**Hinged clamp for KF-16 vacuum joints**

**Who needs it and why**
- Fitters and service engineers open and close small vacuum joints many times: forelines, gauges, vent lines, leak detectors.
- They need a hinged clamp that goes on by hand, without tools, over pipes that are already fixed. Flanges, centring ring and O-ring are sold apart.

**What it must fit**
- Two KF-16 or KF-10 flanges to ISO 2861: rims 30 mm across and 3 mm thick, backs sloping at 15 degrees, tube up to 20 mm.
- Centring ring with a 3.9 mm web and a 5 mm O-ring. Some users fit an outer ring, 33 mm across and 7 mm wide.

**Targets**
- Finger and thumb, pressing with 40 N each, bring both flanges home on the centring ring, square, with no permanent set in the clamp.
- At 80 N each it may be spoiled, but must not break.
- Stays tight beside a running pump.
- Stays in one piece when opened.
- Closed on a joint: at most 32 mm along the pipe. From the pipe's axis, at most 65 mm on the side where the hand works and 40 mm elsewhere.
- At most 80 g, as it hangs on thin gauge tubes.

**Environment**
- Joint at -20 to 150 °C, and from 1e-8 mbar to 1.5 bar absolute. The clamp itself stays outside the vacuum.
- Wiped with isopropanol. No lubricant allowed.

**Business**
- 50,000 a year.
- Factory cost of 2.00 euros or less, tooling included over three years.
- Processes and suppliers are open.

---

**What the joint asks for**

Home, the flanges measure 3 + 3.9 + 3 = 9.9 mm over the rims. With the O-ring free they measure 11 mm. The clamp must close that 1.1 mm, which squeezes the ring by 22 %.

Line pressure hardly counts: 0.5 bar over a 30 mm circle is 0.05 x 707 = 35 N. I put the O-ring at about 700 N, to be tested, so squeezing it is the real load.

**Closing two flanges from the side**

1. **Two arches with a wedge groove.** The groove's flanks lie at 15 degrees, like the flange backs. Each millimetre of radial advance closes the flanges by 2 x tan 15° = 0.54 mm. The groove is 9.8 mm wide at diameter 30, just under the home size, so it still presses when the flanges touch the web.

2. **A screw, not an over-centre lever.** A groove 0.1 mm wider or narrower moves the closing point by about 1 mm at the bolt. I estimate that 1 kN takes up only 1.25 mm there. A lever with a fixed stroke would therefore gain or lose over half its pull. A screw stops where the load is.

3. **A bolt that swings into an open fork.** A bolt through plain holes would have to come out at every opening, which leaves loose parts. This one turns on a pin in one lug and swings into the other.

4. **Two hinge pins and a link.** On a single pin, two like halves would lap side by side with ears about 8 mm thick. The hinge load of nearly 1 kN would then act 4 mm off the middle of each half and twist it by 4 N m. A central link pulls in the middle plane, puts the pins in double shear and lets the halves shift sideways to centre on the flanges.

**From finger torque to pull**

5. **M5 x 0.8 thread.** Finger and thumb press a nut's wings about 12 mm from its axis, so 40 N each gives 2 x 40 x 0.012 = about 1 N m. On a dry thread, that pulls 1/(0.2 x 0.005) = 1,000 N at best and about 700 N with more friction. M6 would give 830 N at best. M4 would give up to 1,250 N, which takes the arch past yield. The lead angle is 3.3 degrees, so the thread holds itself.

6. **Lever.** The bolt stands 24.5 mm from the bore axis and the hinge pins 25.5 mm on the other side. 1 kN in the bolt presses each half on with 50/25.5 = 1.96 kN and pulls the link with 0.96 kN. The bolt's thread passes 1 mm outside the 42 mm ring, which keeps the clamp inside 40 mm.

7. **Bolt length.** From free O-ring to home, the lugs close by about 10.5 mm at the bolt. While the ring is free, the outer corners of the lips lie about 35 mm from the bolt's eye. To swing in over them, washer and nut need 35 + 1 + 10.5 = 46.5 mm. A spring pin through the tip stops the nut at 49.25 mm, which leaves 2.75 mm for tolerances. Without the pin, the nut could be run off the end, and the washer with it. The bolt is 53 mm from eye to tip; at 44 mm, the pin would stop the nut 6 mm too soon. The nut always takes hold with all of its thread.

**A groove that neither butts nor bottoms**

8. **Pads over the middle 80 degrees.** While the O-ring is free, a full groove would be 9.8 mm wide at its ends against a stack of 11, 0.6 mm too narrow on each side. Beyond the pads the flanks therefore ramp back by 0.6 mm.

9. **Lead-in.** It opens the mouth to 13.1 mm, 1 mm a side over the free stack. Without it there would be 0.3 mm, and a clamp put on askew would butt on a rim.

10. **Root at diameter 34, corners R2.** The root clears the 33 mm outer ring. The corners begin at radius 15.5, outside the 15 mm rims.

11. **Arch centres 1.2 mm past the split faces.** This keeps the lugs about 4 mm apart on a made joint before load, so the bolt's pull goes into the flanges. With the centres on the faces, parallel halves would have only about 0.5 mm left. I estimate that the lugs meet at about 1.8 kN, which limits how far an overtightened arch can bend.

**Why cast aluminium**

12. **A380 halves.** Together they weigh about 43 g. The same shapes in steel would weigh about 125 g, against 80 g for the whole clamp. Zinc would also be too heavy, and it creeps above about 100 °C.

13. **One die casting, used twice.** Sawn extrusions would need the groove milled in 100,000 halves a year. The cost aim rules that out, so the die forms the groove. One casting carries both fork and slot; the price is one drilled hole left empty.

**Making**

- **Clamp half:** die cast, opening square to the split face. The arch spans less than half a circle, and fork and slot run right through, so no slides are needed. Sides have 1 degree of draft, fork and slot 2. Both pin holes are drilled through in one jig, and the part is tumbled.
- **Link:** blanked from 2.5 mm S235, tumbled, nickel plated. Its 3.2 mm eyes are wider than the sheet is thick.
- **Swing bolt:** 23MnB4, cold headed, thread rolled, eye and tip drilled, hardened to class 10.9, nickel plated.
- **Wing nut:** A380 die casting parted through the wings, tapped, nickel plated over copper. Threads are 6e and 6G before plating: 84 µm of least play, of which two 10 µm coats take 80.
- **Bought:** three grooved pins ISO 8745 3 x 16, a slotted spring pin ISO 8752 1.5 x 6, and a plain M5 washer 12 mm across. The spring pin stands 0.5 mm out on each side of the bolt and turns clear between the wings, which are 8.5 mm apart. The fork is 7.2 mm wide at the seat, so the washer bears on 2.4 mm each side; a 10 mm washer would have 1.4.

**Assembly**

1. Lay the first half in a fixture and slide the link into its slot.
2. Press in the first pin, plain end first, so that its ridges bite in the upper cheek.
3. Slide the second half over the link and press in the second pin.
4. Set the bolt's head in the first half's fork and press in the third pin.
5. Slip on the washer and run on the nut.
6. With the nut run in, press the spring pin through the bolt's tip, which then stands clear of the wings.
7. Swing all pivots, tighten on master flanges and check the lug gap.

**Check against the brief**

The changes asked for below are still to be drawn into the model that follows, and it can't be released until all of them are in.

- **Fits KF-16 and KF-10:** met. The 23 mm bore clears a 20 mm tube by 1.5 mm a side. The groove's root clears the outer ring by 0.5 mm a side, and its corners clear the ring's 7 mm width by over 0.3 mm.
- **Goes on from the side, without tools:** met. With each half opened 30 degrees, the lug tips stand over 50 mm apart, against 30 mm rims.
- **Flanges home and square at 40 N each (1 N m):** not fully met. I expect it at low flank friction. At 0.3 to 0.45 a free flange may stay up to 1.5 degrees cocked. Pads bearing only at the crown would cure that, but take the arch's back past yield. To be tested. The pads must shrink to the crown and the arch's back must grow thicker there to carry them; by how much has to be worked out, as it adds mass.
- **No permanent set at 40 N each (1 N m):** missed locally. At 1 kN I estimate 130 to 140 MPa in the arch's back, against 160 at yield, but the groove's lips yield and keep about 0.3 % of strain. The lips must be thicker, which widens the halves and lengthens the pins; the width has to be worked out with the pads shrunk to the crown, which loads the lips more, and within the 17 g left for all changes.
- **Lugs apart when tight:** I estimate 2.8 mm at 1 kN, and 0.6 with the worst tolerances.
- **No break at 80 N each (2 N m):** to be tested. The arch will be bent for good.
- **Stays tight beside a pump:** to be tested.
- **Stays in one piece:** met. Opening leaves every piece attached, and the spring pin in the bolt's tip keeps the nut and the washer on.
- **Many openings:** not shown. The buyer has still to be asked how many. For that count, fatigue of the arch and the lips has to be worked out, and wear of the dry, plated thread tested.
- **Size:** met. 28.5 mm of the 32 along the pipe with the wings turned along it; about 55 mm of the 65 from the axis on the hand's side and 35 of the 40 elsewhere. Turned across the pipe, the wings reach 24.5 + 14.3 = 38.8 mm to the side.
- **Mass:** 63 g as drawn. Whether the changes above stay within the other 17 g has to be worked out.
- **-20 to 150 °C:** to be tested. Creep of the loaded arch at 150 °C is not worked out; it must be before release, with the thicker back.
- **Pressure range:** to be tested for leaks on a made joint.
- **Isopropanol, no lubricant:** met. All surfaces are bare or plated metal, and the thread runs dry.
- **Cost:** not costed. Parts, assembly and tooling, spread over 150,000 clamps, have yet to be priced against the 2.00 euros. One casting used twice, a die without slides, a stamped link and bought pins and washer serve it.

design.py (build123d, millimetres) builds the pieces and their assembly, and ends with product, the parts list, where each made piece names the folder of its shop programs. Its other words: bodies: what moves as one, the first standing still; joins: how the copies of a body hold; joints: a tree, each at 0 in the pose drawn; after: joints that move first; holds_by: the pair that keeps a setting, or hand, or load; lifted: off the floor for this move; stops: copies that meet at the end of a range; order: each copy with the way it comes from, and how far; show: about six seconds of the product at work; yearly: how many are made in a year; spec: the ratings, loads, sizes and flows of such a product; tolerances: datums, sizes and fits that matter, by piece.

FILE: design.py
"""KF-16 hinged vacuum clamp: two like halves on a two-pin link, drawn shut by a swing bolt and a wing nut."""
from math import atan, ceil, degrees, radians, tan

from build123d import *


# Groove for two KF16 or KF10 flanges and their centring ring, ISO 2861
FLANGE_D = 30
FLANK_ANGLE = 15
GROOVE_W = 9.8  # +/- 0.1 at the flanges' outside diameter, formed in one half of the die
ROOT_D, ROOT_R = FLANGE_D + 4, 2  # clears an outer centring ring
BORE_D = 23
PAD_ANGLE = 80  # the flanks bear over this arc
RELIEF, RAMP_ANGLE = 0.6, 8  # beyond it they ramp back, to pass over flanges whose O-ring is not yet squeezed
LEAD_L, LEAD_W = 1.2, 0.7  # radial and axial lead-in of the pads, which rights a clamp that is put on askew

# Clamp half: split face on y = 0, middle of the groove on z = 0
RING_D, THICK = 42, 16.5
TAKE_UP = 1.2  # the arch's centre lies past the split face, so that the lugs stay apart on a made joint
ARCH = Axis((0, -TAKE_UP, 0), (0, 0, 1))
LUG_X, BOLT_X, HINGE_X = -31, -24.5, 25.5
LUG_H = 11.5
PIN_Y = EAR_R = LUG_H / 2
HOLE_D = 3
LIP_L, LIP_H, LIP_ANGLE, LIP_R = 4.5, 2, 10, 0.3
SEAT_D, SEAT_SLIDE = 12.6, 2  # the washer slides toward the arch as the lugs gape
BLEND_R, MOUTH_R, EDGE_R, SPLIT_R = 6, 1, 1, 0.3
FLOOR_X = 19  # floors of the fork and the slot, each side of the bore
FORK_W, SLOT_W = 6.4, 2.9  # at the split face
FORK_R = 1
DRAFT, CORE_DRAFT = 1, 2

# Link
LINK_PITCH, LINK_W, LINK_T = 13, 10, 2.5  # at this pitch the halves stand all but parallel on a made joint
EYE_D = 3.2  # running holes of link and bolt

# Grooved pin, ISO 8745 3 x 16, pressed flush with its grooved end up
PIN_D, PIN_L, PIN_CHAMFER = HOLE_D, 16, 0.3
RIDGE_D, NOTCH = 3.1, 0.4  # over the ridges once driven, and depth of the three grooves

# Swing bolt, ISO metric M5
THREAD_D, PITCH = 5, 0.8
BOLT_CLASS, NUT_CLASS, PLATING_UM = "6e", "6G", 10  # before plating: 84 um of least play, of which the two coats take 80
BOLT_L = 53  # from eye to tip
BOLT_CHAMFER = 0.5
THREAD_L = 39
SHANK_D = THREAD_D - 0.65 * PITCH  # blank of the rolled thread
HEAD_D, HEAD_FLATS, HEAD_L, NECK_L = 7, 5.6, 8, 2.5  # the eye is stronger than the thread

# Spring pin, ISO 8752 1.5 x 6, through the bolt's tip to stop the nut
CATCH_D, CATCH_L, CATCH_WALL = 1.5, 6, 0.3
CATCH_Z = BOLT_L - 3  # from the eye; the washer still clears the lips while the O-ring is free

# Washer, NF E 25-514 M5, medium series
WASHER_BORE, WASHER_D, WASHER_T = 5.3, 12, 1

# Wing nut: bearing face on z = 0, wings along x
HUB_D, HUB_TOP_D, HUB_H, HUB_R = 10.5, 9, 10.5, 0.4
COUNTERSINK = 0.2
SPAN, NUT_H, WING_T, WING_GAP = 28, 24.5, 4.5, 8.5
WING_FOOT, WING_ARC, WING_CORNER, WING_EDGE = 2, 23, 2, 1.2
PANEL_RIM, PANEL_FROM, PANEL_SLANT = 1.7, 11, 15
PANEL_DEPTH, PANEL_R, PANEL_DRAFT = 0.8, 1.2, 25
WING_POSE = 10


def slope(angle):
    return tan(radians(angle))


def flank(r):
    """Half the groove's width between the pads, at radius r."""
    return GROOVE_W / 2 + (FLANGE_D / 2 - r) * slope(FLANK_ANGLE)


def radial(angle):
    """The plane through the arch's axis, so many degrees from the crown."""
    return Plane.XZ.offset(TAKE_UP).rotated((0, 0, 90 + angle))


def both_sides(points):
    return [(r, -z) for r, z in points] + points[::-1]


def groove_section(angle, setback):
    with BuildSketch(radial(angle), mode=Mode.PRIVATE) as section:
        Polygon(*both_sides([(r, flank(r) + setback) for r in (BORE_D / 2 - 1, ROOT_D / 2)]), align=None)
        fillet(section.vertices().group_by(Axis.X)[-1], ROOT_R)
    return section.sketch.face()


def underside():
    """All that lies under the split face, the bore and the ear's inner quarter."""
    reach = 2 * RING_D
    with BuildSketch() as below:
        Polygon((-reach, 0), (-reach, -reach), (reach, -reach), (reach, PIN_Y), (HINGE_X, PIN_Y), (HINGE_X, 0), align=None)
        with Locations((HINGE_X, PIN_Y)):
            Circle(EAR_R, mode=Mode.SUBTRACT)
        with Locations(ARCH.position):
            Circle(BORE_D / 2)
        fillet(below.vertices().sort_by_distance((0, 0))[:2], MOUTH_R)
    return below.sketch


def make_clamp_half(drilled=True):
    split_face = Plane((0, 0, 0), x_dir=(1, 0, 0), z_dir=(0, 1, 0))
    ear, top, lip_root = HINGE_X + EAR_R, LUG_H + LIP_H, LUG_X + LIP_L + LIP_H * slope(LIP_ANGLE)
    with BuildPart() as half:
        # ear, lug with its lip, and arch
        with BuildSketch() as outline:
            Polygon((LUG_X, 0), (ear, 0), (ear, LUG_H), (lip_root, LUG_H), (LUG_X + LIP_L, top), (LUG_X + top * slope(DRAFT), top), align=None)
            fillet(outline.vertices().sort_by_distance((ear, LUG_H))[0], EAR_R)
            with Locations(ARCH.position):
                Circle(RING_D / 2)
            fillet(outline.vertices().sort_by_distance((0, LUG_H))[:2], BLEND_R)
        extrude(amount=THICK, both=True)
        # the sides lean in from the split face, and are rounded along the back and the lip
        with BuildSketch(Plane.ZY):
            Trapezoid(THICK, RING_D / 2, 90 - DRAFT, align=(Align.CENTER, Align.MIN))
        extrude(amount=RING_D, both=True, mode=Mode.INTERSECT)
        fillet(half.edges().sort_by(Axis.Y)[-2:], EDGE_R)
        fillet(half.edges().filter_by(Axis.Z, reverse=True).filter_by_position(Axis.X, LUG_X, lip_root - 0.01), LIP_R)
        # split face and bore, with a small round along both sides
        extrude(underside(), amount=THICK, both=True, mode=Mode.SUBTRACT)
        fillet(half.edges(Select.NEW).filter_by(Axis.Z, reverse=True), SPLIT_R)
        # groove: pads in the middle, which ease off into the relief at both ends
        pad_end, ramp_end = PAD_ANGLE / 2, PAD_ANGLE / 2 + RAMP_ANGLE
        revolve(groove_section(-pad_end, 0), ARCH, PAD_ANGLE, mode=Mode.SUBTRACT)
        revolve(groove_section(ramp_end, RELIEF), ARCH, 360 - 2 * ramp_end, mode=Mode.SUBTRACT)
        for side in (-1, 1):
            loft([groove_section(side * (pad_end + t * RAMP_ANGLE), RELIEF * t * t * (3 - 2 * t))
                  for t in (0, 1 / 3, 2 / 3, 1)], mode=Mode.SUBTRACT)
        # lead-in along the pads' edges
        with BuildSketch(radial(0)):
            Polygon(*both_sides([(r, flank(r) + out) for r, out in ((BORE_D / 2 - LEAD_L, 2 * LEAD_W), (BORE_D / 2 + LEAD_L, 0))]), align=None)
        revolve(axis=ARCH, mode=Mode.SUBTRACT)
        # fork for the bolt, slot for the link
        with BuildSketch(split_face):
            with Locations((-FLOOR_X, 0)):
                RectangleRounded(FLOOR_X, FORK_W, FORK_R, align=(Align.MAX, Align.CENTER))
            with Locations((FLOOR_X, 0)):
                SlotOverall(FLOOR_X, SLOT_W, align=(Align.MIN, Align.CENTER))
        extrude(amount=top, taper=-CORE_DRAFT, mode=Mode.SUBTRACT)
        # the washer's seat, behind the lips
        with BuildSketch(split_face.offset(LUG_H)):
            with Locations((BOLT_X + SEAT_SLIDE / 2, 0)):
                SlotCenterToCenter(SEAT_SLIDE, SEAT_D)
        extrude(amount=LIP_H, taper=-LIP_ANGLE, mode=Mode.SUBTRACT)
        if drilled:
            with Locations((HINGE_X, PIN_Y), (BOLT_X, PIN_Y)):
                Hole(HOLE_D / 2)
    return half.part


def make_link():
    with BuildPart() as link:
        with BuildSketch():
            SlotCenterToCenter(LINK_PITCH, LINK_W, rotation=90)
            with GridLocations(0, LINK_PITCH, 1, 2):
                Circle(EYE_D / 2, mode=Mode.SUBTRACT)
        extrude(amount=LINK_T / 2, both=True)
    return link.part


def make_pin():
    end, r, ridge, c = PIN_L / 2, PIN_D / 2, RIDGE_D / 2, PIN_CHAMFER
    with BuildPart() as pin:
        # the ridges beside the grooves are drawn as one band, as driven
        with BuildSketch(Plane.XZ):
            Polygon((0, -end), (r - c, -end), (r, c - end), (r, 0), (ridge, end / 2), (ridge, end - c), (ridge - c, end), (0, end), align=None)
        revolve(axis=Axis.Z)
        with BuildSketch():
            with PolarLocations(ridge, 3, start_angle=90):
                RegularPolygon(NOTCH, 4)
        extrude(amount=end, mode=Mode.SUBTRACT)
    return pin.part


def bolt_profile(threaded=True):
    """Head round z = 0, neck, shank and thread, as (r, z)."""
    head, end, shank, c = HEAD_D / 2, HEAD_L / 2, SHANK_D / 2, BOLT_CHAMFER
    tip = THREAD_D / 2 if threaded else shank
    run_out = [(shank, BOLT_L - THREAD_L - c), (tip, BOLT_L - THREAD_L)] if threaded else []
    return [(0, -end), (head - c, -end), (head, c - end), (head, end), (shank, end + NECK_L),
            *run_out, (tip, BOLT_L - c), (tip - c, BOLT_L), (0, BOLT_L)]


def make_swing_bolt():
    with BuildPart() as bolt:
        with BuildSketch(Plane.XZ):
            Polygon(*bolt_profile(), align=None)
        revolve(axis=Axis.Z)
        Box(2 * HEAD_D, HEAD_FLATS, 2 * BOLT_L, mode=Mode.INTERSECT)
        with Locations(Plane.XZ):
            Hole(EYE_D / 2)
        with Locations(Location((0, 0, CATCH_Z), (90, 0, 0))):
            Hole(CATCH_D / 2)
    return bolt.part


def make_spring_pin():
    with BuildPart() as catch:
        # drawn as driven, with its slot closed
        Cylinder(CATCH_D / 2, CATCH_L)
        Hole(CATCH_D / 2 - CATCH_WALL)
    return catch.part


def make_washer():
    with BuildPart() as washer:
        with BuildSketch():
            Circle(WASHER_D / 2)
            Circle(WASHER_BORE / 2, mode=Mode.SUBTRACT)
        extrude(amount=WASHER_T)
    return washer.part


def make_wing_nut(tapped=True):
    foot, inner, tip = (WING_GAP / 2, WING_FOOT), (WING_GAP / 2, NUT_H), (SPAN / 2, NUT_H)
    with BuildSketch() as outline:
        with BuildLine():
            Polyline(foot, inner, tip)
            RadiusArc(tip, foot, WING_ARC)
        make_face()
    with BuildPart() as nut:
        # one wing, rounded all round
        with BuildSketch(Plane.XZ) as wing:
            add(outline.sketch)
            fillet(wing.vertices().group_by(Axis.Y)[-1], WING_CORNER)
        extrude(amount=WING_T / 2, both=True)
        fillet(nut.edges().filter_by(Axis.Y, reverse=True), WING_EDGE)
        # a sunk panel, mirrored to both faces of both wings
        with BuildSketch(Plane.XZ.offset(WING_T / 2)) as panel:
            add(outline.sketch)
            offset(amount=-PANEL_RIM)
            with Locations((WING_GAP / 2, PANEL_FROM)):
                Rectangle(SPAN, NUT_H, rotation=PANEL_SLANT, align=(Align.CENTER, Align.MIN), mode=Mode.INTERSECT)
            fillet(panel.vertices(), PANEL_R)
        extrude(amount=-PANEL_DEPTH, taper=PANEL_DRAFT, mode=Mode.SUBTRACT)
        split(bisect_by=Plane.XZ)
        mirror(about=Plane.XZ)
        mirror(about=Plane.YZ)
        # conical hub
        with BuildSketch(Plane.XZ) as hub:
            Polygon((0, 0), (HUB_D / 2, 0), (HUB_TOP_D / 2, HUB_H), (0, HUB_H), align=None)
            fillet(hub.vertices().sort_by_distance((HUB_TOP_D / 2, HUB_H))[0], HUB_R)
        revolve(axis=Axis.Z)
        if tapped:
            with Locations(-Plane.XY):
                CounterSinkHole(THREAD_D / 2, THREAD_D / 2 + COUNTERSINK, counter_sink_angle=90)
    return nut.part


MID = THICK / 2
SHUT = degrees(atan((LINK_PITCH - LUG_H) / (HINGE_X - LUG_X)))
FAR_PIN, NEAR_PIN = Vector(HINGE_X, LINK_PITCH / 2, MID), Vector(HINGE_X, -LINK_PITCH / 2, MID)
FAR = Location(FAR_PIN, (0, 0, SHUT)) * Location((-HINGE_X, -PIN_Y, 0))
NEAR = Location(NEAR_PIN, (180, 0, 0)) * Location((-HINGE_X, -PIN_Y, 0))
BOLT_PIN = (FAR * Location((BOLT_X, PIN_Y, 0))).position
WASHER_AT = Vector(BOLT_PIN.X, NEAR_PIN.Y - PIN_Y, MID)
NUT_AT = WASHER_AT - (0, WASHER_T, 0)
CATCH_AT = BOLT_PIN - (0, CATCH_Z, 0)

if __name__ == "__main__":
    half, pin = make_clamp_half(), make_pin()
    assembly = Compound(children=[
        FAR * half,  # Clamp half-1
        NEAR * half,  # Clamp half-2
        Location((HINGE_X, 0, MID)) * make_link(),  # Link-1
        *[Location(at) * pin for at in (FAR_PIN, NEAR_PIN, BOLT_PIN)],  # Pin
        Location(BOLT_PIN, (90, 0, 0)) * make_swing_bolt(),  # Swing bolt-1
        Location(WASHER_AT, (90, 0, 0)) * make_washer(),  # Washer-1
        Location(NUT_AT, (90, 0, WING_POSE)) * make_wing_nut(),  # Wing nut-1
        Location(CATCH_AT) * make_spring_pin(),  # Spring pin-1
    ])

NUT_FREE = 5 * 360  # room to slide the washer clear of the lips of the empty clamp
NUT_OUT = (CATCH_Z - CATCH_D / 2 - HUB_H - (BOLT_PIN - NUT_AT).length) / PITCH * 360  # the hub meets the spring pin
BOLT_OUT = 110
BOLT_RANGE = [-10.8, 208.4]  # from the floor of one fork to that of the other
JAW_RANGE = [-7.5, 192.5]  # at both ends the link meets the floor of the slot
LINK_RANGE = [end + SHUT for end in JAW_RANGE]
AJAR = 15  # one pivot folds inward only while the other stands open
RELEASED = {"nut": NUT_FREE, "bolt": BOLT_OUT}
SERVICE_C = [-20, 150]

product = {
    "name": "KF-16 hinged vacuum clamp",
    "yearly": 50000,
    "pieces": {
        "Clamp half": {"folder": "clamp_half", "material": "aluminium A380", "finish": "cast aluminium"},
        "Link": {"folder": "link", "material": "mild steel S235", "finish": "nickel"},
        "Pin": {"bought": "grooved pin 3 x 16, half-length taper grooved, steel, ISO 8745", "material": "steel", "finish": "zinc steel", "grams": 0.9},
        "Swing bolt": {"folder": "swing_bolt", "material": "bolt steel 23MnB4", "finish": "nickel",
                       "threads": [{"male": True, "d": THREAD_D, "pitch": PITCH, "from": [0, 0, BOLT_L - THREAD_L], "to": [0, 0, BOLT_L]}]},
        "Washer": {"bought": "plain washer M5, 5.3 x 12 x 1, NF E 25-514 M, nickel-plated", "material": "steel", "finish": "nickel", "grams": 0.7},
        "Wing nut": {"folder": "wing_nut", "material": "aluminium A380", "finish": "nickel",
                     "threads": [{"male": False, "d": THREAD_D, "pitch": PITCH, "from": [0, 0, 0], "to": [0, 0, HUB_H]}]},
        "Spring pin": {"bought": "spring pin 1.5 x 6, slotted, steel, ISO 8752", "material": "steel", "finish": "zinc steel", "grams": 0.05},
    },
    "bodies": {
        "frame": ["Clamp half-1", "Pin-1", "Pin-3"],
        "link": ["Link-1"],
        "jaw": ["Clamp half-2", "Pin-2"],
        "bolt": ["Swing bolt-1", "Spring pin-1"],
        "nut": ["Wing nut-1", "Washer-1"],  # the washer is loose: a finger slides it after the nut
    },
    "joins": [["Pin-1", "Clamp half-1", "press"], ["Pin-2", "Clamp half-2", "press"], ["Pin-3", "Clamp half-1", "press"],
              ["Spring pin-1", "Swing bolt-1", "press"]],
    "joints": [
        {"name": "bolt", "type": "hinge", "on": "frame", "moves": "bolt", "at": BOLT_PIN, "axis": [0, 0, -1],
         "range": BOLT_RANGE, "after": {"nut": NUT_FREE}, "holds_by": ["Washer-1", "Clamp half-2"]},
        {"name": "nut", "type": "screw", "on": "bolt", "moves": "nut", "at": NUT_AT, "axis": [0, -1, 0], "pitch": PITCH,
         "range": [0, NUT_OUT], "lifted": True},
        # Released, both pivots swing by hand; shut, the nut draws them in and holds them through the fork
        {"name": "link", "type": "hinge", "on": "frame", "moves": "link", "at": FAR_PIN, "axis": [0, 0, 1],
         "range": LINK_RANGE, "after": {**RELEASED, "jaw": AJAR}, "holds_by": "hand"},
        {"name": "jaw", "type": "hinge", "on": "link", "moves": "jaw", "at": NEAR_PIN, "axis": [0, 0, 1],
         "range": JAW_RANGE, "after": {**RELEASED, "link": AJAR}, "holds_by": "hand"},
    ],
    "stops": [
        {"joint": "nut", "at": 0, "between": ["Washer-1", "Clamp half-2"]},  # empty; on flanges it is tight 3 to 4 turns further out
        {"joint": "nut", "at": NUT_OUT, "between": ["Wing nut-1", "Spring pin-1"]},
        {"joint": "bolt", "at": BOLT_RANGE[0], "between": ["Swing bolt-1", "Clamp half-2"]},
        {"joint": "bolt", "at": BOLT_RANGE[1], "between": ["Swing bolt-1", "Clamp half-1"]},
        *[{"joint": "link", "at": end, "between": ["Link-1", "Clamp half-1"]} for end in LINK_RANGE],
        *[{"joint": "jaw", "at": end, "between": ["Clamp half-2", "Link-1"]} for end in JAW_RANGE],
    ],
    "order": [
        {"put": ["Clamp half-1"]},
        {"put": ["Link-1"], "from": [1, 0, 0], "travel": 15},
        {"put": ["Pin-1"], "from": [0, 0, 1], "travel": 20},
        {"put": ["Clamp half-2"], "from": [0, -1, 0], "travel": 20},
        {"put": ["Pin-2"], "from": [0, 0, 1], "travel": 20},
        {"put": ["Swing bolt-1"], "from": [-1, 0, 0], "travel": 15},
        {"put": ["Pin-3"], "from": [0, 0, 1], "travel": 20},
        {"put": ["Washer-1"], "from": [0, -1, 0], "travel": 40},
        {"put": ["Wing nut-1"], "from": [0, -1, 0], "travel": 40},  # screwed on
        {"put": ["Spring pin-1"], "from": [0, 0, 1], "travel": 20},
    ],
    "show": [
        {"move": {"nut": NUT_FREE}, "seconds": 1.2},
        {"move": {"bolt": BOLT_OUT}, "seconds": 0.7},
        {"move": {"link": 30, "jaw": 30}, "seconds": 1.1},
        {"move": {"link": 0, "jaw": 0}, "seconds": 1.1},
        {"move": {"bolt": 0}, "seconds": 0.7},
        {"move": {"nut": 0}, "seconds": 1.2},
    ],
    "tolerances": {  # the holes that grooved pins ask for
        "Clamp half": {"datums": [[FLOOR_X, 0, THICK / 4], [HINGE_X, PIN_Y, THICK / 4]],
                       "features": [{"at": [x, PIN_Y, THICK / 4], "size": "H11", "position": 0.2} for x in (HINGE_X, BOLT_X)]},
    },
    "spec": {
        # Both grooves share one axis on flanges, where the lugs stand about 3 apart once tight
        "mates": [["Clamp half-1", "KF16 clamp"], ["Clamp half-2", "KF16 clamp"]],
        "vacuum": [], "wetted": [], "flows": [],  # the clamp stays outside the seal
        "mbar": 1e-8, "range_c": SERVICE_C, "celsius": SERVICE_C,  # of the joint, with an FKM ring
        "grams": 63, "size": [None, None, THICK],
        # Full hand torque on a dry thread pulls 0.7 to 1 kN. At 1 kN the arch's back is at 0.8 to 0.9 of yield;
        # the groove's lips pass it locally, in compression, and keep 0.3 % of strain.
        "loads": [{"joint": "nut", "newton_metres": 1}],
    },
}
